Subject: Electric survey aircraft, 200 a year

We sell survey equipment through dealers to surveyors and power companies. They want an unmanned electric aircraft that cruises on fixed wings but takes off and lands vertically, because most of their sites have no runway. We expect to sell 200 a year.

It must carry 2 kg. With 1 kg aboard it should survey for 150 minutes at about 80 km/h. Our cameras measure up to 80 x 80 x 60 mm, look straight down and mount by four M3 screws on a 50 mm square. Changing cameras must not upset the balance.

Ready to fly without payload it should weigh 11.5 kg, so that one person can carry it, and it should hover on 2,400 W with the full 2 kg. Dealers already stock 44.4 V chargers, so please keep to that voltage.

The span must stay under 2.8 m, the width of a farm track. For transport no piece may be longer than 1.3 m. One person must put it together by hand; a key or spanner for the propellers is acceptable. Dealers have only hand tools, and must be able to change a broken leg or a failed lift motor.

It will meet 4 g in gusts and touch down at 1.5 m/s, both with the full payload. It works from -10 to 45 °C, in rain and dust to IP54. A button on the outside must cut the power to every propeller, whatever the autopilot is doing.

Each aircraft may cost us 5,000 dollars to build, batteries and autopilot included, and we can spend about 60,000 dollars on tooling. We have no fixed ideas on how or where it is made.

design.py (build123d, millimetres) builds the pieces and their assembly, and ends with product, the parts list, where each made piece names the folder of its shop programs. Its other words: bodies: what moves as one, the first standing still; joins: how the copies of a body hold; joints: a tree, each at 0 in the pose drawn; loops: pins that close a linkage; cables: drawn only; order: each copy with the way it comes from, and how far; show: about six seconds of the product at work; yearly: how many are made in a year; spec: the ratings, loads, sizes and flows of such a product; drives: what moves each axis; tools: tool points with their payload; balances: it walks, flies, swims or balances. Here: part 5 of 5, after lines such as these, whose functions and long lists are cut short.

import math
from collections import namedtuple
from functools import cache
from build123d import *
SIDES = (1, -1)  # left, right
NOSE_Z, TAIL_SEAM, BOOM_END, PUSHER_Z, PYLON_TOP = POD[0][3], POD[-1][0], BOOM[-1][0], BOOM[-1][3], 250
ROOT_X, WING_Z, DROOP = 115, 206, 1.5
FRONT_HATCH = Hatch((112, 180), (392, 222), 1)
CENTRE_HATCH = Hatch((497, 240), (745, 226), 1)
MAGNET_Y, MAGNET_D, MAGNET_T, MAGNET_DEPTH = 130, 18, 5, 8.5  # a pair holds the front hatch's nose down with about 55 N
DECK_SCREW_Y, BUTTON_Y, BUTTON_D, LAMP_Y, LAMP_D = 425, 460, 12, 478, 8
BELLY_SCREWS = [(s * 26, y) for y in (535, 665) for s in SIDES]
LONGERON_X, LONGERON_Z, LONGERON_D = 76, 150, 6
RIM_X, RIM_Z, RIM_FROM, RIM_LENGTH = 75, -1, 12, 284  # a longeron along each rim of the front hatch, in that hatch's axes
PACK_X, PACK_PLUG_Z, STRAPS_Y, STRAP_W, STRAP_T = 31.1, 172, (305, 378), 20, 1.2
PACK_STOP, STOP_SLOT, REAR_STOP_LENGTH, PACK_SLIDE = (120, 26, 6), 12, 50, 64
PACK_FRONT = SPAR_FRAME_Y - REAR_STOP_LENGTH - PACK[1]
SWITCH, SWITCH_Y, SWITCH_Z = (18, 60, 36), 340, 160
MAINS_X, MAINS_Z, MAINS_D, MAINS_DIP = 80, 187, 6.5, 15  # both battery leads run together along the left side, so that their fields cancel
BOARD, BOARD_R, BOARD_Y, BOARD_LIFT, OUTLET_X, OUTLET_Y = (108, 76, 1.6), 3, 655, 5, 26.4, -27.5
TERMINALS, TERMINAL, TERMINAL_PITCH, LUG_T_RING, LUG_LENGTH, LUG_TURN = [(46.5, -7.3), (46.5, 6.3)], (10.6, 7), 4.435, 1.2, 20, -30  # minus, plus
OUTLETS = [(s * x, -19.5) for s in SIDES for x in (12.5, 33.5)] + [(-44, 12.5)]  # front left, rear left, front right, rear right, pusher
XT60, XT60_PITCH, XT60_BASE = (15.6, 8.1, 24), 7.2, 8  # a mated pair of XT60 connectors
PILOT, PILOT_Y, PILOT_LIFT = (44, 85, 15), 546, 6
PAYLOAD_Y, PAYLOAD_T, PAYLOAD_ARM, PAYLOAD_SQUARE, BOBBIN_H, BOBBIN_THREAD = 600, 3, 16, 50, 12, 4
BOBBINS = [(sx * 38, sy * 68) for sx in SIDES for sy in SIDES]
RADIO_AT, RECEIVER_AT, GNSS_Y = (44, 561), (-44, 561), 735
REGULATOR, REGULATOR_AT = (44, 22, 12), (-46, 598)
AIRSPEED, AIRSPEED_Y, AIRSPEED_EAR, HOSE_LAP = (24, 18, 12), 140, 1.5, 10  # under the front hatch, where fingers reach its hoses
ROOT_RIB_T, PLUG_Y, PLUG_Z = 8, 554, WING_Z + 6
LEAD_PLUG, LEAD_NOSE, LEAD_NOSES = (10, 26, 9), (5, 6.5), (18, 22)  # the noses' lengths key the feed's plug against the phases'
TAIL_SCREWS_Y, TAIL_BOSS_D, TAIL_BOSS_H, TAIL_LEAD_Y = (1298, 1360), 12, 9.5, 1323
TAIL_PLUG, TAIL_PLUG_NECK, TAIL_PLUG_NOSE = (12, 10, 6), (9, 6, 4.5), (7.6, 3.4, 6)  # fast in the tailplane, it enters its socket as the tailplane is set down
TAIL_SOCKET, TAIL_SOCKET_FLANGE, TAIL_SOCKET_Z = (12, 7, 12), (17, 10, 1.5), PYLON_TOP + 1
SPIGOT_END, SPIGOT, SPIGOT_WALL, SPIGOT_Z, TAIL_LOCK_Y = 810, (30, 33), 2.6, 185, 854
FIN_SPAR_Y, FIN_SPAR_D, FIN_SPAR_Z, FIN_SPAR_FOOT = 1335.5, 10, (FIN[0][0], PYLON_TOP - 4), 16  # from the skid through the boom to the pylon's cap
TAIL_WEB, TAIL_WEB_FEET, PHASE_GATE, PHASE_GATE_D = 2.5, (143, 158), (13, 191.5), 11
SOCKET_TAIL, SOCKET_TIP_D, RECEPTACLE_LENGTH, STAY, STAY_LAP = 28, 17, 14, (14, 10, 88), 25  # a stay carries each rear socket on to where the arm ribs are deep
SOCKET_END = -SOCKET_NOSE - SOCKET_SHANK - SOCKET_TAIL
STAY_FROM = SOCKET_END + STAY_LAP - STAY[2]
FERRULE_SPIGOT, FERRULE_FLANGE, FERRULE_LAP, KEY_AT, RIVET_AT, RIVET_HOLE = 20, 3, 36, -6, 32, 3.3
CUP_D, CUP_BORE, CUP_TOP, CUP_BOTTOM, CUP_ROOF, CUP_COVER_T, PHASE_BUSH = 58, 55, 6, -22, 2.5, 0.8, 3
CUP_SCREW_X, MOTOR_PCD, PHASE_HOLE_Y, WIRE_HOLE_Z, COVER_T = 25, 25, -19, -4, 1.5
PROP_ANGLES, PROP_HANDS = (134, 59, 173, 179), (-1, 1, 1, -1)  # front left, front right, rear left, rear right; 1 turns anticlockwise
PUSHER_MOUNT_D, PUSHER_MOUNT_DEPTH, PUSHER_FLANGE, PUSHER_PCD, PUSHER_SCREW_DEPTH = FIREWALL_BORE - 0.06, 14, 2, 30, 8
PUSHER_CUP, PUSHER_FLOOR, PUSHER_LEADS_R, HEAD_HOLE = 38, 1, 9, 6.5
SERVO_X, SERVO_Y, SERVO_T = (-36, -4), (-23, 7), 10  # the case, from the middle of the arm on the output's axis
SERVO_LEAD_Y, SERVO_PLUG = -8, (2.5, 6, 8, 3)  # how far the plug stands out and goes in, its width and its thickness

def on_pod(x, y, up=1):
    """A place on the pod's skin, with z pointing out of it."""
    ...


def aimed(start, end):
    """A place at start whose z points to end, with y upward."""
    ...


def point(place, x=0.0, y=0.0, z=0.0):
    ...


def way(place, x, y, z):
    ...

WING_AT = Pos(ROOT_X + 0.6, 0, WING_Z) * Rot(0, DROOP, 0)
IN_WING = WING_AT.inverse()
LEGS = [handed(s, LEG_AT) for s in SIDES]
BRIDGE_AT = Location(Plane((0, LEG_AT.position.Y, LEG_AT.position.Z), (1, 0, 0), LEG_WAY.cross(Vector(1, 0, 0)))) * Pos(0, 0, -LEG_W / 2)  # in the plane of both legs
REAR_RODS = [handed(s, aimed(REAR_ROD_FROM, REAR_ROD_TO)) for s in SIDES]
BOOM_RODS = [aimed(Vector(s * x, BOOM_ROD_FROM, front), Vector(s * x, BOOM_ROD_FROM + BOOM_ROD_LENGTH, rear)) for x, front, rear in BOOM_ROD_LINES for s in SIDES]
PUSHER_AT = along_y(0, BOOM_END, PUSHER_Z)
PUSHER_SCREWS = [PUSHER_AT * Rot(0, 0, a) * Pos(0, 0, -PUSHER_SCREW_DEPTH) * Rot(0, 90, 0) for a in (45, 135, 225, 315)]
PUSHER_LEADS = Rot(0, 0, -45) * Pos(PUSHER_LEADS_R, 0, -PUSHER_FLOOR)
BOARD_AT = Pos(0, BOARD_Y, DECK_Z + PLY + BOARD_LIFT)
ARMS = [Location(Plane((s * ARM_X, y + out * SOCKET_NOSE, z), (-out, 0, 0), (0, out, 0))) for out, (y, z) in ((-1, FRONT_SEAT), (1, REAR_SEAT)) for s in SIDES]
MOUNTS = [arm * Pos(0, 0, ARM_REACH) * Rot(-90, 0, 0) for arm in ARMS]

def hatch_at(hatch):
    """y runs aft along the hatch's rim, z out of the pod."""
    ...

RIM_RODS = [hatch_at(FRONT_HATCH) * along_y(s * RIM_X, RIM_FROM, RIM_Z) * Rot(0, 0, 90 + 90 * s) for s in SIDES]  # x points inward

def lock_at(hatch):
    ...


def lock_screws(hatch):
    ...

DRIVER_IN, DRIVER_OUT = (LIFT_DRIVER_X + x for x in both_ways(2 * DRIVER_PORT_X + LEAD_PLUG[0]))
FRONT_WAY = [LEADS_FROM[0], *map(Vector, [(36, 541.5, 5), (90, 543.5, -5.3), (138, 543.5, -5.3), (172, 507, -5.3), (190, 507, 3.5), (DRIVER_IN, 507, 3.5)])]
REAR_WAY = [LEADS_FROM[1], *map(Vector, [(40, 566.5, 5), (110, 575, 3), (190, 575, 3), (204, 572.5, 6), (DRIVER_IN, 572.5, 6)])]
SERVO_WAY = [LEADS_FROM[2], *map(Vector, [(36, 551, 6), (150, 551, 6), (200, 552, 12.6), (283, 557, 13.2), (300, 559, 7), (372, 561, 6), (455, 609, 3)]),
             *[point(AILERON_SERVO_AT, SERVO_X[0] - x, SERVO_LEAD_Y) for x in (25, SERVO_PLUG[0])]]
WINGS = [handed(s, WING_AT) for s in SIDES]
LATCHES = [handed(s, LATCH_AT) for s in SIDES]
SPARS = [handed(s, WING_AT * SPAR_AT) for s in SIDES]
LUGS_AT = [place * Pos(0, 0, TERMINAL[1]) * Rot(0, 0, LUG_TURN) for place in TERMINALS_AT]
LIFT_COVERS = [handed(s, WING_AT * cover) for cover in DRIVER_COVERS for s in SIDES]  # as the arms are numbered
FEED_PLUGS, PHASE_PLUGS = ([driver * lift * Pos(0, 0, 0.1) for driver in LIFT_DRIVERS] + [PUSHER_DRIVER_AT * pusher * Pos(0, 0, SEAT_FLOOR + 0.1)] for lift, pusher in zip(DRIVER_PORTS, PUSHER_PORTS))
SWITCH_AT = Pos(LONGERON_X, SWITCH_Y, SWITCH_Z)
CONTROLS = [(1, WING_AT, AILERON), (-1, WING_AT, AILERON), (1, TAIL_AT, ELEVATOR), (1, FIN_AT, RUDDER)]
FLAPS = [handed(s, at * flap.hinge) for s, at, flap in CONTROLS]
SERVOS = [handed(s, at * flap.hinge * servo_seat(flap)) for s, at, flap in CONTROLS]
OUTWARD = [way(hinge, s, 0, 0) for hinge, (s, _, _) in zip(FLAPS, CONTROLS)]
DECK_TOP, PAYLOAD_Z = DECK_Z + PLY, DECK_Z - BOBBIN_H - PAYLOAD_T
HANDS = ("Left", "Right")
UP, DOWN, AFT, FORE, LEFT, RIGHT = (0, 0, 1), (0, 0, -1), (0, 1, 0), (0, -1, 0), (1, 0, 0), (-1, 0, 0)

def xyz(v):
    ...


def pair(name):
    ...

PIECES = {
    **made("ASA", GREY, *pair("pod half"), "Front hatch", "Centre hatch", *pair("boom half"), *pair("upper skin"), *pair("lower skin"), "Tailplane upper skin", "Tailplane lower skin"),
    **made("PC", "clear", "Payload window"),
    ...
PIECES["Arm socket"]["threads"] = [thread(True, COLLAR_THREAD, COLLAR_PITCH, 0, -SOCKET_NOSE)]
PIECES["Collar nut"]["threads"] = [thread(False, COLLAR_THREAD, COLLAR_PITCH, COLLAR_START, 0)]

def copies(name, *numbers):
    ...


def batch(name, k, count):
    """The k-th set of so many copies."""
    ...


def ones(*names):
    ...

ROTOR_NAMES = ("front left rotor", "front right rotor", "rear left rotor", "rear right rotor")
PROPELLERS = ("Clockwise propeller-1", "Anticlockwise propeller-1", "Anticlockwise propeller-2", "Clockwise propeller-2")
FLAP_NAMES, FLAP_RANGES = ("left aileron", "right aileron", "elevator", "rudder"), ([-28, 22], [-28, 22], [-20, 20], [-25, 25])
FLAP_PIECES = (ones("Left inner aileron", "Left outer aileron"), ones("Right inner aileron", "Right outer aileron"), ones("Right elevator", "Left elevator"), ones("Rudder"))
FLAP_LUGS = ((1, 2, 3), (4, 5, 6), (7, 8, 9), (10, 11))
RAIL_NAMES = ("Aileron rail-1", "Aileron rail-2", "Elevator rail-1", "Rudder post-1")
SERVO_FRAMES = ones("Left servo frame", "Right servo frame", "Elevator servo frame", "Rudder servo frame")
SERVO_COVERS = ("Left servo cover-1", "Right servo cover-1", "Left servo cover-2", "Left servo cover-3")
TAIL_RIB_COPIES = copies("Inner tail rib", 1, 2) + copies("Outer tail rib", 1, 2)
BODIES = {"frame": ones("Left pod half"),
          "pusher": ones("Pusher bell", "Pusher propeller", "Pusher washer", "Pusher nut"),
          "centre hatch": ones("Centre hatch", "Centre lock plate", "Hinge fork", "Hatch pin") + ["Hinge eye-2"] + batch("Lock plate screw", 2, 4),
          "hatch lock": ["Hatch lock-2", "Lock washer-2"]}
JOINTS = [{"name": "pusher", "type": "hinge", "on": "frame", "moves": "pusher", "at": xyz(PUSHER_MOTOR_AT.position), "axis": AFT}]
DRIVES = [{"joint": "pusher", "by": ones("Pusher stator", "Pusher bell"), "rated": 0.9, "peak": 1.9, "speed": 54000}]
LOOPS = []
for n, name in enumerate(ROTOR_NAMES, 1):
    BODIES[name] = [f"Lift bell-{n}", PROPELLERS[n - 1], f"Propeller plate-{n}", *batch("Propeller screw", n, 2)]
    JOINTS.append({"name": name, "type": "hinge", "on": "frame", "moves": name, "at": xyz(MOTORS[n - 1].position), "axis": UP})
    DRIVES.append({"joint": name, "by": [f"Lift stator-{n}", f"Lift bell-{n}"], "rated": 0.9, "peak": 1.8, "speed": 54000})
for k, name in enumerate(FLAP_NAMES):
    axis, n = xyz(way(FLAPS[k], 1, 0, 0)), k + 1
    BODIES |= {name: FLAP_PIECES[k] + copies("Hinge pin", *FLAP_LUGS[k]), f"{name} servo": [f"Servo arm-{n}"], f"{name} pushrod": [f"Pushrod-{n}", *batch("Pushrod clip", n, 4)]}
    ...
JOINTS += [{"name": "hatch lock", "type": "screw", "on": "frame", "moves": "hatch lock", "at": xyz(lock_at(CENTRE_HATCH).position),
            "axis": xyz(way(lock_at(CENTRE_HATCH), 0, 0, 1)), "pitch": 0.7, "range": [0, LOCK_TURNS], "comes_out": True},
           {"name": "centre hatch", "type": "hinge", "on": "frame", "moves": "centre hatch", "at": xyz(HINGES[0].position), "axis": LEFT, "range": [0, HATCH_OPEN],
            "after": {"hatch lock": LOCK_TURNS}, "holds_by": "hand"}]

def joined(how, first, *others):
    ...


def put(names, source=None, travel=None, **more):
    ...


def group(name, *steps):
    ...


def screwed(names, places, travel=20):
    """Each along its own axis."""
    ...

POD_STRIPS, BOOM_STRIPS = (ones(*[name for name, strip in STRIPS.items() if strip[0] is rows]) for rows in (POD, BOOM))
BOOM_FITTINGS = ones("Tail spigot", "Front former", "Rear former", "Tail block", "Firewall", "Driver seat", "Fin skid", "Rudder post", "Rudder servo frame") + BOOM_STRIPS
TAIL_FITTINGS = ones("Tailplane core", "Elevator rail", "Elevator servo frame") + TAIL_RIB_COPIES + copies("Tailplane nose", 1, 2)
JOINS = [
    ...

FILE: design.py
    *joined("glue", "Switch bracket-1", "Longeron-1", "Left pod half-1", "Master switch-1"), ["Tail socket-1", "Tail gasket-1", "glue"], ["Fin skid-1", "Skid pad-1", "glue"],
    *joined("solder", "Power board-1", *batch("Driver socket", 1, 5), *copies("Battery terminal", 1, 2)), *[[f"Driver socket-{n}", f"Driver plug-{n}", "press"] for n in range(1, 6)],
    ["Front hatch-1", "Front lock plate-1", "glue"], ["Centre hatch-1", "Centre lock plate-1", "glue"],
    *joined("glue", "Autopilot-1", *batch("Autopilot damper", 1, 4)),
    *joined("glue", "Pitot cone-1", "Nose block-1", "Pitot tube-1"), *joined("glue", "Centre hatch frame-1", "Arming button-1", "Status lamp-1"),
    *joined("glue", "Magnet holder-1", "Front hatch-1", "Hatch magnet-1"), ["Front hatch frame-1", "Hatch magnet-2", "glue"], ["Hatch magnet-1", "Hatch magnet-2", "magnet"],
    *joined("glue", "Centre hatch-1", "Hinge fork-1", "Hinge eye-2"), ["Pusher mount-1", "Phase bush-5", "glue"],
    ["Front hatch frame-1", "Front gasket-1", "glue"], ["Centre hatch frame-1", "Centre gasket-1", "glue"], ["Window frame-1", "Window gasket-1", "glue"],
    ["Left pod half-1", "Hinge eye-1", "glue"], ["Right pod half-1", "Hinge fork-2", "glue"],
    *[[holder, f"M4 insert-{n}", "press"] for n, holder in enumerate(ones("Front hatch frame", "Centre hatch frame", "Tail spigot", "Tail block", "Tail block"), 1)],
    *joined("press", "Window frame-1", *batch("M3 insert", 1, 4)), ["Leg frame-1", "Leg bridge-1", "glue"],
    *[j for strap in copies("Strap", 1, 2) for j in joined("tie", strap, "Battery tray-1", *copies("Battery pack", 1, 2))],
    *[j for half in ones(*pair("boom half")) for j in joined("glue", half, *BOOM_FITTINGS)], ["Left boom half-1", "Right boom half-1", "glue"],
    *[j for rod in batch("Boom longeron", 1, 4) for j in joined("glue", rod, *BOOM_FITTINGS[:5])],
    *joined("glue", "Fin spar-1", "Tail block-1", "Fin skid-1", *ones(*pair("boom half"))),
    *joined("glue", "Driver seat-1", "Feed plug-5", "Phase plug-5", "Bezel gasket-1"), *joined("press", "Pusher driver-1", "Feed plug-5", "Phase plug-5"),
    ["Tail block-1", "Elevator socket-1", "glue"], ["Tailplane core-1", "Elevator plug-1", "glue"], ["Elevator socket-1", "Elevator plug-1", "press"],
    *[j for half in ones("Tailplane upper skin", "Tailplane lower skin") for j in joined("glue", half, *TAIL_FITTINGS)], ["Tailplane upper skin-1", "Tailplane lower skin-1", "glue"],
    *joined("glue", "Tail spar-1", "Tailplane core-1", *TAIL_RIB_COPIES),
]
ORDER = [
    group("payload plate", put("Payload plate-1"), put(batch("Payload nut", 1, 4), UP, 10)),
    group("deck", put("Avionics deck-1"), put(batch("M3 nut", 1, 4), DOWN, 20), put(batch("Payload damper", 1, 4), DOWN, 30), put(batch("Damper screw", 1, 4), UP, 20)),
    group("front hatch frame", put("Front hatch frame-1"), *screwed(["M4 insert-1", "Hatch magnet-2"], [lock_at(FRONT_HATCH), on_pod(0, MAGNET_Y)]),
          put(copies("Rim longeron", 1, 2), way(RIM_RODS[0], 0, 0, 1), RIM_LENGTH)),
    group("leg frame", put("Leg frame-1"), put("Leg bridge-1", way(BRIDGE_AT, 0, -1, 0), 70)),
    group("pod frame", put("Battery tray-1"), put("Stop nut-1", DOWN, 10), put("Battery frame-1", AFT, 110), put("Spar frame-1", AFT, 20), put("Tray former-1", DOWN, 45), put("Rear stop-1", UP, 20),
          put("@leg frame", FORE, 50), put("@deck", AFT, 30), put("Bay frame-1", AFT, 80),
          put(copies("Longeron", 1, 2), AFT, 560), put("Switch bracket-1", UP, 20), put(copies("Sleeve saddle", 1, 2), FORE, 20), put("@front hatch frame", way(RIM_RODS[0], 0, 0, -1), 20)),
    group("nose", put("Pitot cone-1"), put("Nose block-1", AFT, 20), put("Pitot tube-1", AFT, 110)),
    group("centre hatch frame", put("Centre hatch frame-1"), *screwed(["M4 insert-2"], [lock_at(CENTRE_HATCH)])),
    group("window frame", put("Window frame-1"), *screwed(batch("M3 insert", 1, 4), [on_pod(x, y, -1) for x, y in BELLY_SCREWS])),
    group("rear deck", put("Tail socket-1"), put("Joint socket-3", AFT, 90), put(batch("Connector screw", 3, 2), AFT, 70), put("Rear longeron-1", way(REAR_RODS[0], 0, 0, -1), 90),
          put("@centre hatch frame", way(REAR_RODS[0], 0, 0, -1), 90), put("Rear longeron-2", way(REAR_RODS[1], 0, 0, -1), 180)),
    put("Right pod half-1"), put(POD_STRIPS, LEFT, 30),
    *[put(name, LEFT, 200) for name in ("@pod frame", "@nose", "Nose frame-1", "@rear deck", "@window frame")],
    # The hoses are pushed on the probe by hand while the pod's left side is open; their other ends lie under the front hatch.
    put(copies("Pitot hose", 1, 2), path=[[0, 125, 0], [0, 0, 130]]), put("Left pod half-1", LEFT, 200),
    put(ones("Main pod sleeve", "Rear pod sleeve"), LEFT, 240),
    # The electronics go in through the hatches, and come out the same way once their plugs are pulled.
    put("Airspeed sensor-1", path=[[0, 40, 0], [0, 0, 130]]), put(copies("Sensor screw", 1, 2), UP, 110),
    put("Master switch-1", path=[[0, 0, 1], [-LONGERON_X, -20, 0], [0, 0, 110]]),
    put("Satellite receiver-1", path=[[0, 0, 1], [0, -75, 0], [0, 0, 80]]), put("Servo regulator-1", path=[[0, 0, 1], [-REGULATOR_AT[0], 45, 0], [0, 0, 80]]),
    *[put(name, path=[[0, 0, 1], [-x, 0, 0], [0, 0, 80]]) for name, (x, _) in zip(ones("Telemetry radio", "Receiver"), (RADIO_AT, RECEIVER_AT))],
    put(batch("Autopilot damper", 1, 4), path=[[0, 0, 1], [0, 5, 0], [0, 0, 80]]), put("Autopilot-1", path=[[0, 0, 1], [0, 5, 0], [0, 0, 80]]), put(batch("Spacer", 1, 4), UP, 80),
    group("power board", put("Power board-1"), put(batch("Driver socket", 1, 5) + copies("Battery terminal", 1, 2), UP, 10)),
    put("@power board", (0.8, 0, 0.6), 130, turn={"at": xyz(point(BOARD_AT, -BOARD[0] / 2)), "axis": FORE, "angle": 37}), put(batch("Board screw", 1, 4), UP, 80),
    put(copies("Battery lug", 1, 2), path=[[0, 0, 11], [-22, 0, 0], [0, 0, 50]]), put(copies("Terminal screw", 1, 2), UP, 60), put(batch("Driver plug", 1, 5), UP, 60),
    *screwed(ones("Deck screw", "Arming button", "Status lamp"), [on_pod(0, y) for y in (DECK_SCREW_Y, BUTTON_Y, LAMP_Y)], 25),
    *[step for n, leg in enumerate(LEGS, 1) for step in (put(f"Leg-{n}", way(leg, 0, 0, 1), 50), put(f"Foot-{n}", way(leg, 0, 0, 1), 20), put(f"Leg bracket-{n}", way(leg, 0, -1, 0), 20),
                                                         put(f"Leg clamp-{n}", way(leg, 0, 1, 0), 20), put(batch("Leg screw", n, 2), way(leg, 0, 1, 0), 25))],
    put("@payload plate", (0, 0.7, -0.7), 160, turn={"at": [0, PAYLOAD_Y - BOBBINS[0][1] - PAYLOAD_ARM / 2, PAYLOAD_Z + PAYLOAD_T], "axis": RIGHT, "angle": 45}),
    put(batch("Damper screw", 2, 4), DOWN, 90),
    put(ones("Front gasket", "Centre gasket"), UP, 40), put("Window gasket-1", DOWN, 30), put("Payload window-1", DOWN, 30),
    *[step for name in ("Window washer", "Window screw") for step in screwed(batch(name, 1, 4), [on_pod(x, y, -1) for x, y in BELLY_SCREWS])],
    group("left hinge", put("Hinge fork-1"), put("Hinge eye-1", FORE, 20), put("Hatch pin-1", LEFT, 15)),
    group("right hinge", put("Hinge fork-2"), put("Hinge eye-2", AFT, 20), put("Hatch pin-2", RIGHT, 15)),
    group("centre hatch", put("Centre hatch-1"), put("Centre lock plate-1", DOWN, 30), *screwed(batch("Lock plate screw", 2, 4), lock_screws(CENTRE_HATCH))),
    put("@centre hatch", UP, 40), put(["@left hinge", "@right hinge"], UP, 20), *screwed(["Lock washer-2", "Hatch lock-2"], [lock_at(CENTRE_HATCH)] * 2),
]


def control_steps(k):
    """Hinges a control surface on its rail, and fits its servo, cover and pushrod."""
    n, under, name, (_, _, flap) = k + 1, way(SERVOS[k], 0, 0, -1), FLAP_NAMES[k], CONTROLS[k]
    first, *second = FLAP_PIECES[k]
    lugs, forward, out = copies("Hinge lug", *FLAP_LUGS[k]), way(FLAPS[k], 0, -1, 0), OUTWARD[k]
    pins = copies("Hinge pin", *FLAP_LUGS[k])
    steps = [put(first), put(lugs[:2], forward, 20), put(pins[0], -out, 20), put(pins[1], out, 20)]
    if second:
        steps += [put(second, out, 20), put(lugs[2], forward, 20), put(pins[2], out, 20)]
    JOINS.extend([*joined("glue", RAIL_NAMES[k], *lugs), *joined("glue", first, *pins[:2], *second), *[[piece, pins[2], "glue"] for piece in second],
                  *joined("clamp", f"Pushrod-{n}", *batch("Pushrod clip", n, 4)), [f"Servo-{n}", f"Servo plug-{n}", "press"]])
    return [group(name, *steps), put("@" + name, -forward, 70), group(f"{name} servo", put([f"Servo-{n}", f"Servo arm-{n}"]), put(f"Servo plug-{n}", -out, 10)),
            put(f"@{name} servo", under, 30), put(SERVO_COVERS[k], under, 30), put(batch("Servo screw", n, 2), under, 20),
            group(f"{name} pushrod", put(f"Pushrod-{n}"), put(batch("Pushrod clip", 2 * n - 1, 2), -out, 10)), put(f"@{name} pushrod", out, 12), put(batch("Pushrod clip", 2 * n, 2), -out, 10)]


def socket_steps(a):
    """Bonds arm a's socket into its carrier."""
    out, stay = way(ARMS[a - 1], 0, 0, 1), [f"Arm stay-{a - 2}"] * (a > 2)
    JOINS.extend([*joined("glue", f"Arm socket-{a}", f"Arm receptacle-{a}", *stay), [f"Arm receptacle-{a}", f"Coding pin-{2 * a - 1}", "glue"]])
    return [group(f"socket {a}", put(f"Arm socket-{a}"), *[put(name, -out, 30) for name in stay], put(f"Arm receptacle-{a}", out, 45), put(f"Coding pin-{2 * a - 1}", out, 35)),
            put(f"@socket {a}", out, 130), put(f"Socket screw-{a}", UP, 15)]


def driver_steps(a, frame):
    """Screws arm a's driver to its cover, and pushes it up onto its two plugs."""
    under, plugs = way(LIFT_COVERS[a - 1], 0, 0, -1), [f"Feed plug-{a}", f"Phase plug-{a}"]
    JOINS.extend([*joined("glue", frame, f"Driver gasket-{a}", *plugs), *joined("press", f"Lift driver-{a}", *plugs)])
    return [group(f"driver {a}", put(f"Driver cover-{a}"), put(f"Lift driver-{a}", -under, 20), put(batch("Sink screw", a, 2), under, 20)),
            put(f"Driver gasket-{a}", under, 20), put(f"@driver {a}", under, 30), put(batch("Driver screw", a, 4), under, 20)]

for k, (s, hand) in enumerate(zip(SIDES, HANDS)):
    n, out, top, inward = k + 1, (s, 0, 0), way(WINGS[k], 0, 0, 1), way(SPARS[k], 0, 0, -1)
    upper, lower, root, carrier, frame, *cores = ones(*[f"{hand} {name}" for name in ("upper skin", "lower skin", "root rib", "arm carrier", "driver frame", "root core", "outer core")])
    rib, sleeves, leaf_up = f"Sleeve rib-{n}", [f"Main wing sleeve-{n}", f"Rear wing sleeve-{n}"], way(LATCHES[k], 0, 0, 1)
    cheeks = [f"Inner arm rib-{n}", f"Outer arm rib-{n}"]
    fittings = [root, carrier, *cheeks, rib, frame, RAIL_NAMES[k], SERVO_FRAMES[k]]
    JOINS += [*joined("glue", upper, lower, *fittings, *cores), *joined("glue", lower, *fittings, *cores), *joined("glue", f"Spar-{n}", *fittings[:6], *cores, f"Tip spar-{n}"),
              [f"Tip spar-{n}", cores[1], "glue"], *joined("glue", frame, rib, cheeks[0]), *[j for sleeve in sleeves for j in joined("glue", sleeve, root, rib)],
              *joined("glue", carrier, *cheeks, *copies("Arm socket", n, n + 2), f"Arm stay-{n}"), [f"{hand} pod rib-1", f"Root gasket-{n}", "glue"],
              [f"Latch pin-{n}", f"Latch leaf-{1 if s > 0 else 4}", "snap"], [f"Hinge fork-{n}", f"Hatch pin-{n}", "glue"], [f"Leg-{n}", f"Foot-{n}", "glue"], [f"Battery pack-{n}", f"Battery plug-{n}", "press"]]
    ORDER += [
        group(f"{hand} pod rib", put(f"{hand} pod rib-1"), put(f"Joint socket-{n}", out, 25), put(batch("Connector screw", n, 2), out, 20), put(f"Root gasket-{n}", out, 10)), put(f"@{hand} pod rib", out, 25),
        put(f"Latch leaf-{2 * n - 1}", leaf_up, 20), put(batch("Latch screw", 2 * n - 1, 2), leaf_up, 20),
        group(f"{hand} spar", put(f"Spar-{n}"), put(f"Tip spar-{n}", -inward, 90)),
        group(f"{hand} driver frame", put(frame), *[put([f"Feed plug-{a}", f"Phase plug-{a}"], way(LIFT_COVERS[a - 1], 0, 0, -1), 25) for a in (n, n + 2)]),
        group(f"{hand} wing", put(lower), *[put(f"@{hand} driver frame" if name == frame else name, top, 50) for name in fittings], put(f"@{hand} spar", inward, 1000), put(cores, top, 50),
              put(f"Joint plug-{n}", (-s, 0, 0), 25), put(batch("Connector screw", n + 3, 2), (-s, 0, 0), 20), put(upper, top, 60),
              *[step for a in (n, n + 2) for step in socket_steps(a) + driver_steps(a, frame)], *control_steps(k))]

# Each wing is matched to its pod: its sleeves are bonded into it while they sit on the joiners, and its latch leaf is bedded in resin with the pin in place.
ORDER += [put(ones("Main joiner", "Rear joiner"), LEFT, 450)]
for n, (out, hand, latch) in enumerate(zip((LEFT, RIGHT), HANDS, LATCHES), 1):
    ORDER += [put([f"Main wing sleeve-{n}", f"Rear wing sleeve-{n}"], out, 220), put(f"@{hand} wing", out, 220), put(f"Latch leaf-{2 * n}", way(latch, 0, 0, 1), 20),
              put(f"Latch pin-{n}", way(latch, 0, -1, 0), 60), put(batch("Latch screw", 2 * n, 2), way(latch, 0, 0, 1), 20)]

for n, (arm, mount) in enumerate(zip(ARMS, MOUNTS), 1):
    out = way(arm, 0, 0, 1)
    JOINS += [[f"Arm plug-{n}", f"Coding pin-{2 * n}", "glue"], *joined("glue", f"Arm ferrule-{n}", f"Arm plug-{n}", f"Arm tube-{n}"), [f"Arm ferrule-{n}", f"Arm key-{n}", "press"],
              *joined("stake", f"Arm rivet-{n}", f"Arm ferrule-{n}", f"Arm tube-{n}"), [f"Motor mount-{n}", f"Arm tube-{n}", "clamp"], *joined("glue", f"Motor mount-{n}", f"Wire bush-{n}", f"Phase bush-{n}")]
    ORDER += [
        group(f"collar {n}", put(f"Collar nut-{n}"), put(f"Collar ring-{n}", out, 15)),
        group(f"mount {n}", put(f"Motor mount-{n}"), put(f"Wire bush-{n}", -out, 35), put(f"Phase bush-{n}", UP, 10)),
        group(f"arm {n}", put(f"Arm ferrule-{n}"), put(f"Arm key-{n}", UP, 15), put(f"Arm plug-{n}", -out, 25), put(f"Coding pin-{2 * n}", -out, 15), put(f"Arm tube-{n}", out, 50), put(f"@collar {n}", out, 230),
              put(f"Arm rivet-{n}", UP, 15), put(f"@mount {n}", out, 40), put(f"Mount screw-{n}", UP, 15), put(f"Clamp screw-{n}", way(mount, 1, 0, 0), 25),
              put([f"Lift stator-{n}", f"Lift bell-{n}"], UP, 40), put(batch("Motor screw", n, 4), DOWN, 40), put(f"Mount cover-{n}", DOWN, 30), put(batch("Cover screw", n, 2), DOWN, 20)),
        put(f"@arm {n}", out, 40), put(PROPELLERS[n - 1], UP, 20), put(f"Propeller plate-{n}", UP, 20), put(batch("Propeller screw", n, 2), UP, 20)]

ORDER += [
    group("boom frame", put("Tail spigot-1"), put("Joint plug-3", FORE, 25), put(batch("Connector screw", 6, 2), FORE, 20), put("M4 insert-3", UP, 20), put(copies("Boom longeron", 1, 2), AFT, 80),
          put("Front former-1", AFT, 370), put("Rear former-1", AFT, 200), put("Tail block-1", AFT, 170), put(copies("Boom longeron", 3, 4), way(BOOM_RODS[2], 0, 0, 1), 580), put("Firewall-1", AFT, 15),
          put(copies("M4 insert", 4, 5) + ["Elevator socket-1"], UP, 30), put("Fin spar-1", DOWN, 100), put("Fin skid-1", DOWN, 30)),
    group("pusher", put("Pusher mount-1"), put("Phase bush-5", AFT, 10), put(ones("Pusher stator", "Pusher bell"), AFT, 20), put(batch("Pusher screw", 1, 4), FORE, 30)),
    group("driver seat", put("Driver seat-1"), put(["Feed plug-5", "Phase plug-5"], DOWN, 20)),
    group("boom core", put("@boom frame"), put("@driver seat", UP, 40)),
    group("tail boom", put("Right boom half-1"), put(BOOM_STRIPS, LEFT, 30), *[put(name, LEFT, 80) for name in ("@boom core", "Rudder post-1", "Rudder servo frame-1", "Left boom half-1")],
          put("Skid pad-1", DOWN, 10), *control_steps(3), put("Pusher driver-1", UP, 30), put("Bezel gasket-1", UP, 10), put("Driver bezel-1", UP, 10), put(batch("Bezel screw", 1, 4), UP, 15),
          put("@pusher", AFT, 25), *screwed(batch("Pusher mount screw", 1, 4), PUSHER_SCREWS)),
    put("Tail gasket-1", AFT, 10),
    put("@tail boom", AFT, 80), put("Thumb screw-1", UP, 35),
    group("tail frame", put("Tail spar-1"), put("Tailplane core-1", LEFT, 260), put("Elevator plug-1", LEFT, 25), *[put(name, way_in, 130) for name, way_in in zip(TAIL_RIB_COPIES, (LEFT, RIGHT) * 2)]),
    group("tailplane", put("Tailplane lower skin-1"), put(copies("Tailplane nose", 1, 2), UP, 20), *[put(name, UP, 40) for name in ("@tail frame", "Elevator rail-1", "Elevator servo frame-1", "Tailplane upper skin-1")], *control_steps(2)),
    put("@tailplane", UP, 40), put(copies("Thumb screw", 2, 3), UP, 35),
    *[put(name, AFT, 30) for name in ones("Pusher propeller", "Pusher washer", "Pusher nut")],
    # Each pack slides in from the open hatch, the left one first; the stop is then set against them.
    put("Battery pack-1", path=[[0, -PACK_SLIDE, 0], [-PACK_X, 0, 0], [0, 0, 170]]), put("Battery pack-2", path=[[0, -PACK_SLIDE, 0], [0, 0, 170]]),
    put("Battery stop-1", path=[[0, -25, 0], [0, 0, 170]]), put("Stop washer-1", UP, 160), put("Stop screw-1", UP, 160),
    put(copies("Strap", 1, 2), in_place="tied"), put(copies("Battery plug", 1, 2), path=[[0, -20, 0], [0, 0, 110]]),
    group("front hatch", put("Front hatch-1"), put(ones("Front lock plate", "Magnet holder"), DOWN, 90), put("Hatch magnet-1", way(on_pod(0, MAGNET_Y), 0, 0, -1), 20),
          *screwed(batch("Lock plate screw", 1, 4), lock_screws(FRONT_HATCH))),
    put("@front hatch", way(hatch_at(FRONT_HATCH), 0, 0, 1), 90),
    *screwed(["Lock washer-1", "Hatch lock-1"], [lock_at(FRONT_HATCH)] * 2),
]


def cable(d, finish, *corners):
    """A cable along straight runs between corners, each bent to 3.3 diameters."""
    p, through = [Vector(c) for c in corners], []
    ways = [(b - a).normalized() for a, b in zip(p, p[1:])]
    spots = [(p[0], ways[0])]
    for corner, a, b in zip(p[1:], ways, ways[1:]):
        lead = max(3.3 * d * math.tan(math.radians(a.get_angle(b)) / 2), d)
        spots += [(corner - a * lead, a), (corner + b * lead, b)]
    for spot, heading in spots + [(p[-1], ways[-1])]:
        if not through or (spot - Vector(through[-1][1])).dot(heading) > 0.5:
            through.append(["frame", xyz(spot), xyz(heading)])
    return {"d": d, "finish": finish, "through": through}


def bundle(leads, *corners):
    """Leads that run together. Each is (diameter, finish, across, up): where it lies in the first run, which is not upright."""
    p, cables = [Vector(c) for c in corners], []
    ways = [(b - a).normalized() for a, b in zip(p, p[1:])]
    for d, finish, across, up in leads:
        off = way(aimed(p[0], p[1]), across, up, 0)
        spots = [p[0] + off]
        for corner, a, b in zip(p[1:], ways, ways[1:]):
            mitre = (a + b).normalized()
            spots.append(corner + off - a * off.dot(mitre) / a.dot(mitre))
            off -= mitre * 2 * off.dot(mitre)
        cables.append(cable(d, finish, *spots, p[-1] + off))
    return cables


# Rails. 44.4 V DC from the two packs in series, each with its fuse: 55 A in hover at 13.5 kg and 64 A with the full payload, 8 A in cruise, and 130 A for seconds, to which the autopilot holds the drives by the board's shunt.
# It runs in a pair of 8 AWG leads through the master switch to the power board's terminals, then from an XT60 plug in a pair of 14 AWG silicone leads (55 A; up to 18 A each in hover) to each of the five
# 60 A drivers, through the wing roots' and the tail joint's 9W4 connectors. Three such phase leads run from each driver to its motor, those of the lift motors through the arms' round plugs.
# No driver has leads of its own: they end in two plugs that are fast in the airframe and laid before its skins are closed, and the driver mates with both as it is pushed home.
# The arming button works the master switch directly: it takes the power from all drives, whatever the autopilot does. The radio stops them through the autopilot.
# Behind a 3 A fuse each, the board makes 5 V 3 A for the autopilot, radios, satellite receiver, air data sensor and lamp, and 12 V 3 A for the payload,
# and feeds the regulator that gives the four servos 7.4 V 8 A by way of the autopilot's servo rail.
# The autopilot's outputs reach each driver and servo by the connectors' signal contacts. The pusher's Hall sensors go to its driver, which holds the blades level for hover and on the ground.
# Each pair of power leads is twisted, for the compass's sake, but drawn side by side, and each signal lead of several cores is drawn as one cable
RED, BLACK, SIGNAL, PHASE = "red rubber", "black rubber", "#c8c8c0 rubber", "#2a4fb0 rubber"
LEAD_D = 3.5
FEED = [(LEAD_D, RED, 3.5, 0), (LEAD_D, BLACK, -3.5, 0), (2, SIGNAL, 0, 0)]
PHASES = [(LEAD_D, PHASE, 2.1 * math.sin(a), -2.1 * math.cos(a)) for a in (0, 2 * math.pi / 3, -2 * math.pi / 3)]
BOARD_TOP, PLUG_BACK = DECK_TOP + BOARD_LIFT + BOARD[2], PACK_FRONT - 22
OUTLET_TOP, LEADS_Z = BOARD_TOP + XT60[2], 231
CABLES = [cable(MAINS_D, BLACK, *[(s * (PACK_X - 6), PLUG_BACK - y, PACK_PLUG_Z) for s, y in ((1, 0), (1, 23), (-1, 23), (-1, 0))])]
for s, finish, ahead, rise, ring in ((-1, BLACK, 37, 590, LUGS_AT[0]), (1, RED, 30, 612, LUGS_AT[1])):
    x, z, barrel = s * (PACK_X + 6), MAINS_Z - s * (MAINS_D / 2 + 0.1), point(ring, LUG_LENGTH, 0, 4.1)
    CABLES += [cable(MAINS_D, finish, (x, PLUG_BACK, PACK_PLUG_Z), (x, PLUG_BACK - ahead, PACK_PLUG_Z), (MAINS_X, PLUG_BACK - ahead, z - MAINS_DIP),
                     (MAINS_X, PACK_FRONT, z - MAINS_DIP), (MAINS_X, PACK_FRONT + 3 * MAINS_DIP, z), (MAINS_X, SWITCH_Y - SWITCH[1] / 2, z)),
               cable(MAINS_D, finish, (MAINS_X, SWITCH_Y + SWITCH[1] / 2, z), (MAINS_X, rise, z), barrel + way(ring, 1, 0, 0) * (MAINS_X - barrel.X) / way(ring, 1, 0, 0).X, barrel)]
for s in SIDES:
    flip = lambda *corners: [(s * x, y, z) for x, y, z in corners]
    in_wing = lambda *corners: flip(*[tuple(point(WING_AT, *c)) for c in corners])
    pod_back, (front, rear) = ROOT_X - 11.7, (IN_WING * arm for arm in ARMS[::2])
    for (x, y), contact, knee in zip(OUTLETS, (-12.5, 12.5), (50, 61)):
        for side, finish in ((-1, BLACK if s > 0 else RED), (1, RED if s > 0 else BLACK)):
            pin, lane = (x + side * XT60_PITCH / 2, BOARD_Y + y), PLUG_Y + contact + side * 3.5
            CABLES.append(cable(LEAD_D, finish, *flip((*pin, OUTLET_TOP), (*pin, LEADS_Z), (knee + 2 * side, lane, 222), (84, lane, PLUG_Z), (pod_back, lane, PLUG_Z))))
    CABLES.append(cable(3, SIGNAL, *flip((PILOT[0] / 2, PLUG_Y, 203), (60, PLUG_Y, 203), (85, PLUG_Y, PLUG_Z), (pod_back, PLUG_Y, PLUG_Z))))
    CABLES += [*bundle(FEED, *in_wing(*FRONT_WAY)), *bundle(FEED, *in_wing(*REAR_WAY)), cable(2.5, SIGNAL, *in_wing(*SERVO_WAY))]
    for arm, y, z, mouth in ((front, 511.5, 4, SOCKET_END), (rear, 574, 6.4, STAY_FROM - 6)):
        ends = [point(arm, 0, 0, v) for v in (mouth, -FERRULE_SPIGOT - 1 - RECEPTACLE_LENGTH)]
        CABLES += bundle(PHASES, *in_wing((DRIVER_OUT, y, z), (ends[0].X, y, z if arm is rear else -1), *ends))
for arm, mount in zip(ARMS, MOUNTS):
    CABLES += bundle(PHASES, point(arm, 0, 0, KEY_AT + 3), *[point(mount, 0, y, z) for y, z in ((70, WIRE_HOLE_Z), (18, WIRE_HOLE_Z), (2, -14), (PHASE_HOLE_Y, -14), (PHASE_HOLE_Y, CUP_TOP))])
TAIL_FRONT, TAIL_BACK = SPIGOT_END - 12, SPIGOT_END + 12
(_, FEED_Y, DRIVER_Z), (_, PHASE_Y, _) = (point(plugs[4], LEAD_PLUG[0] / 2, 0, LEAD_PLUG[2] / 2) for plugs in (FEED_PLUGS, PHASE_PLUGS))
for finish, s in ((BLACK, -1), (RED, 1)):
    x, y, contact = OUTLETS[4][0] + s * XT60_PITCH / 2, BOARD_Y + OUTLETS[4][1], -12.5 + 3.5 * s
    CABLES += [cable(LEAD_D, finish, (x, y, OUTLET_TOP), (x, y, LEADS_Z + 0.5), (x + 1, y + 28, LEADS_Z - 2.5), (-48 + 2.1 * s, 702, 196), (-60 + 2.1 * s, 760 - s, 176), (contact, 786 - 2 * s, SPIGOT_Z), (contact, TAIL_FRONT, SPIGOT_Z)),
               cable(LEAD_D, finish, (contact, TAIL_BACK, SPIGOT_Z), (contact, 870, SPIGOT_Z), (4 * s, 960, 195), (4 * s, 1060, 195), (4 * s, 1120, DRIVER_Z), (4 * s, FEED_Y, DRIVER_Z))]
CABLES += bundle([*PHASES, (2, SIGNAL, 0, 3.2)], (0, PHASE_Y, DRIVER_Z), (0, PHASE_Y + 8, DRIVER_Z), (0, 1214, 203), (3, 1290, 199),
                 *[(PHASE_GATE[0], FIN_SPAR_Y + y, PHASE_GATE[1]) for y in (-12, 6)], (3.5, 1366, 199),
                 *[point(PUSHER_AT * PUSHER_LEADS, 0, 0, z) for z in (-22, PUSHER_FLOOR + PUSHER_FLANGE)])
PILOT_REAR, SENSOR_Y = PILOT_Y + PILOT[1] / 2, AIRSPEED_Y + 2
RUDDER_LEAD_Y, ELEVATOR_LEAD_Z = 1271, TAIL_SOCKET_Z + TAIL_PLUG_NECK[2] + TAIL_PLUG[2] / 2
servo_lead = lambda servo: [point(servo, SERVO_X[0] - x, SERVO_LEAD_Y, 0) for x in (14, SERVO_PLUG[0])]
CABLES += [
    cable(2, SIGNAL, (0, TAIL_BACK, SPIGOT_Z), (0, 1060, 190), (0, 1120, DRIVER_Z), (0, FEED_Y, DRIVER_Z)),
    cable(2.5, SIGNAL, (3, TAIL_BACK, SPIGOT_Z), (3, 1040, 180), (3, 1290, 186), (0, TAIL_LEAD_Y, 186), (0, TAIL_LEAD_Y, TAIL_SOCKET_Z - TAIL_SOCKET[2])),
    cable(2.5, SIGNAL, *[(x, TAIL_LEAD_Y, ELEVATOR_LEAD_Z) for x in (TAIL_PLUG[0] / 2, 17)], *servo_lead(SERVOS[2])),
    cable(2.5, SIGNAL, (-3, TAIL_BACK, SPIGOT_Z), (-3, 1040, 180), (-3, 1240, 183), (0, RUDDER_LEAD_Y, 183), (0, RUDDER_LEAD_Y, 100), (0, RUDDER_LEAD_Y + 5, 84), *servo_lead(SERVOS[3])),
    cable(3, SIGNAL, (0, PILOT_REAR, 197), (0, BOARD_Y - 36, 195)),
    cable(3, RED, (1.25 - OUTLET_X, BOARD_Y + OUTLET_Y - 7, BOARD_TOP + 3), (1.25 - OUTLET_X, REGULATOR_AT[1] + REGULATOR[1] / 2, BOARD_TOP + 3)),
    cable(3, RED, (REGULATOR_AT[0] + REGULATOR[0] / 2, 601, 194), (-7, 601, 194), (-7, PILOT_REAR, 194.5)),
    cable(2.5, SIGNAL, (13.5, PILOT_REAR, 199), (13.5, 608, 199), (1.8, 624, 208), (1.8, 690, 208), (1.8, 702, 193), (1.8, GNSS_Y - 25, 193)),
    cable(3, SIGNAL, (-13.5, PILOT_REAR, 199), (-13.5, 608, 199), (-1.8, 624, 208), (-1.8, 650, 208), (-34, 700, 208), (-34, 750, 204), (0, 782, SPIGOT_Z), (0, TAIL_FRONT, SPIGOT_Z)),
    *[cable(2, SIGNAL, (math.copysign(PILOT[0] / 2, x), y - 38, 196), (x, y - 38, 193), (x, y - 25, 192)) for x, y in (RADIO_AT, RECEIVER_AT)],
    cable(2, SIGNAL, (-PILOT[0] / 2, 508, 197), (-MAINS_X, 508, 190), (-MAINS_X, 400, 188), (-MAINS_X, 300, 182), (-72, 180, 176), (-50, SENSOR_Y, NOSE_Z + 4), (-AIRSPEED[0] / 2, SENSOR_Y, NOSE_Z + 4)),
    cable(2, SIGNAL, point(on_pod(0, BUTTON_Y), 0, 0, -15), (0, BUTTON_Y, 222), (30, 396, 217), (LONGERON_X - 4, 385, 208), (LONGERON_X - 4, SWITCH_Y + 20, 206), point(SWITCH_AT, -4, 20, SWITCH[2])),
    cable(2, SIGNAL, point(on_pod(0, LAMP_Y), 0, 0, -12), (3, LAMP_Y, 226), (3, 520, 226), (3, 520, DECK_TOP + PILOT_LIFT + PILOT[2])),
]


def rotors(turns):
    return {name: 360 * hand * turns for name, hand in zip(ROTOR_NAMES, PROP_HANDS)}


product = {
    "name": "Electric VTOL fixed-wing aircraft",
    "yearly": 200,
    "pieces": PIECES,
    "bodies": BODIES,
    "joins": JOINS,
    "joints": JOINTS,
    "loops": LOOPS,
    "drives": DRIVES,
    "tools": [{"on": "Payload plate-1", "at": [0, PAYLOAD_Y, PAYLOAD_Z], "payload_kg": 2}],
    "balances": True,
    "cables": CABLES,
    "order": ORDER,
    "show": [{"move": {"left aileron": 22, "right aileron": -28, "elevator": 20, "rudder": 25}, "seconds": 0.7},
             {"move": {"left aileron": -28, "right aileron": 22, "elevator": -20, "rudder": -25}, "seconds": 0.9},
             {"move": {**rotors(4), **dict.fromkeys(FLAP_NAMES, 0)}, "seconds": 1.8, "steady": True},
             {"move": {**rotors(7), "pusher": 1080, "elevator": 8}, "seconds": 1.3, "steady": True},
             {"move": {"pusher": 2520, "left aileron": 12, "right aileron": -12, "rudder": 10}, "seconds": 1.3, "steady": True}],
    # Hatches, driver covers, the bezel, wing roots and the tail joint have gaskets, the arms O-rings, the servos seals of their own, and all plywood is varnished.
    "spec": {"size": [2500, 1560, None], "grams": 11500, "volts": 44.4, "watts": 2400, "ip": 54},
}
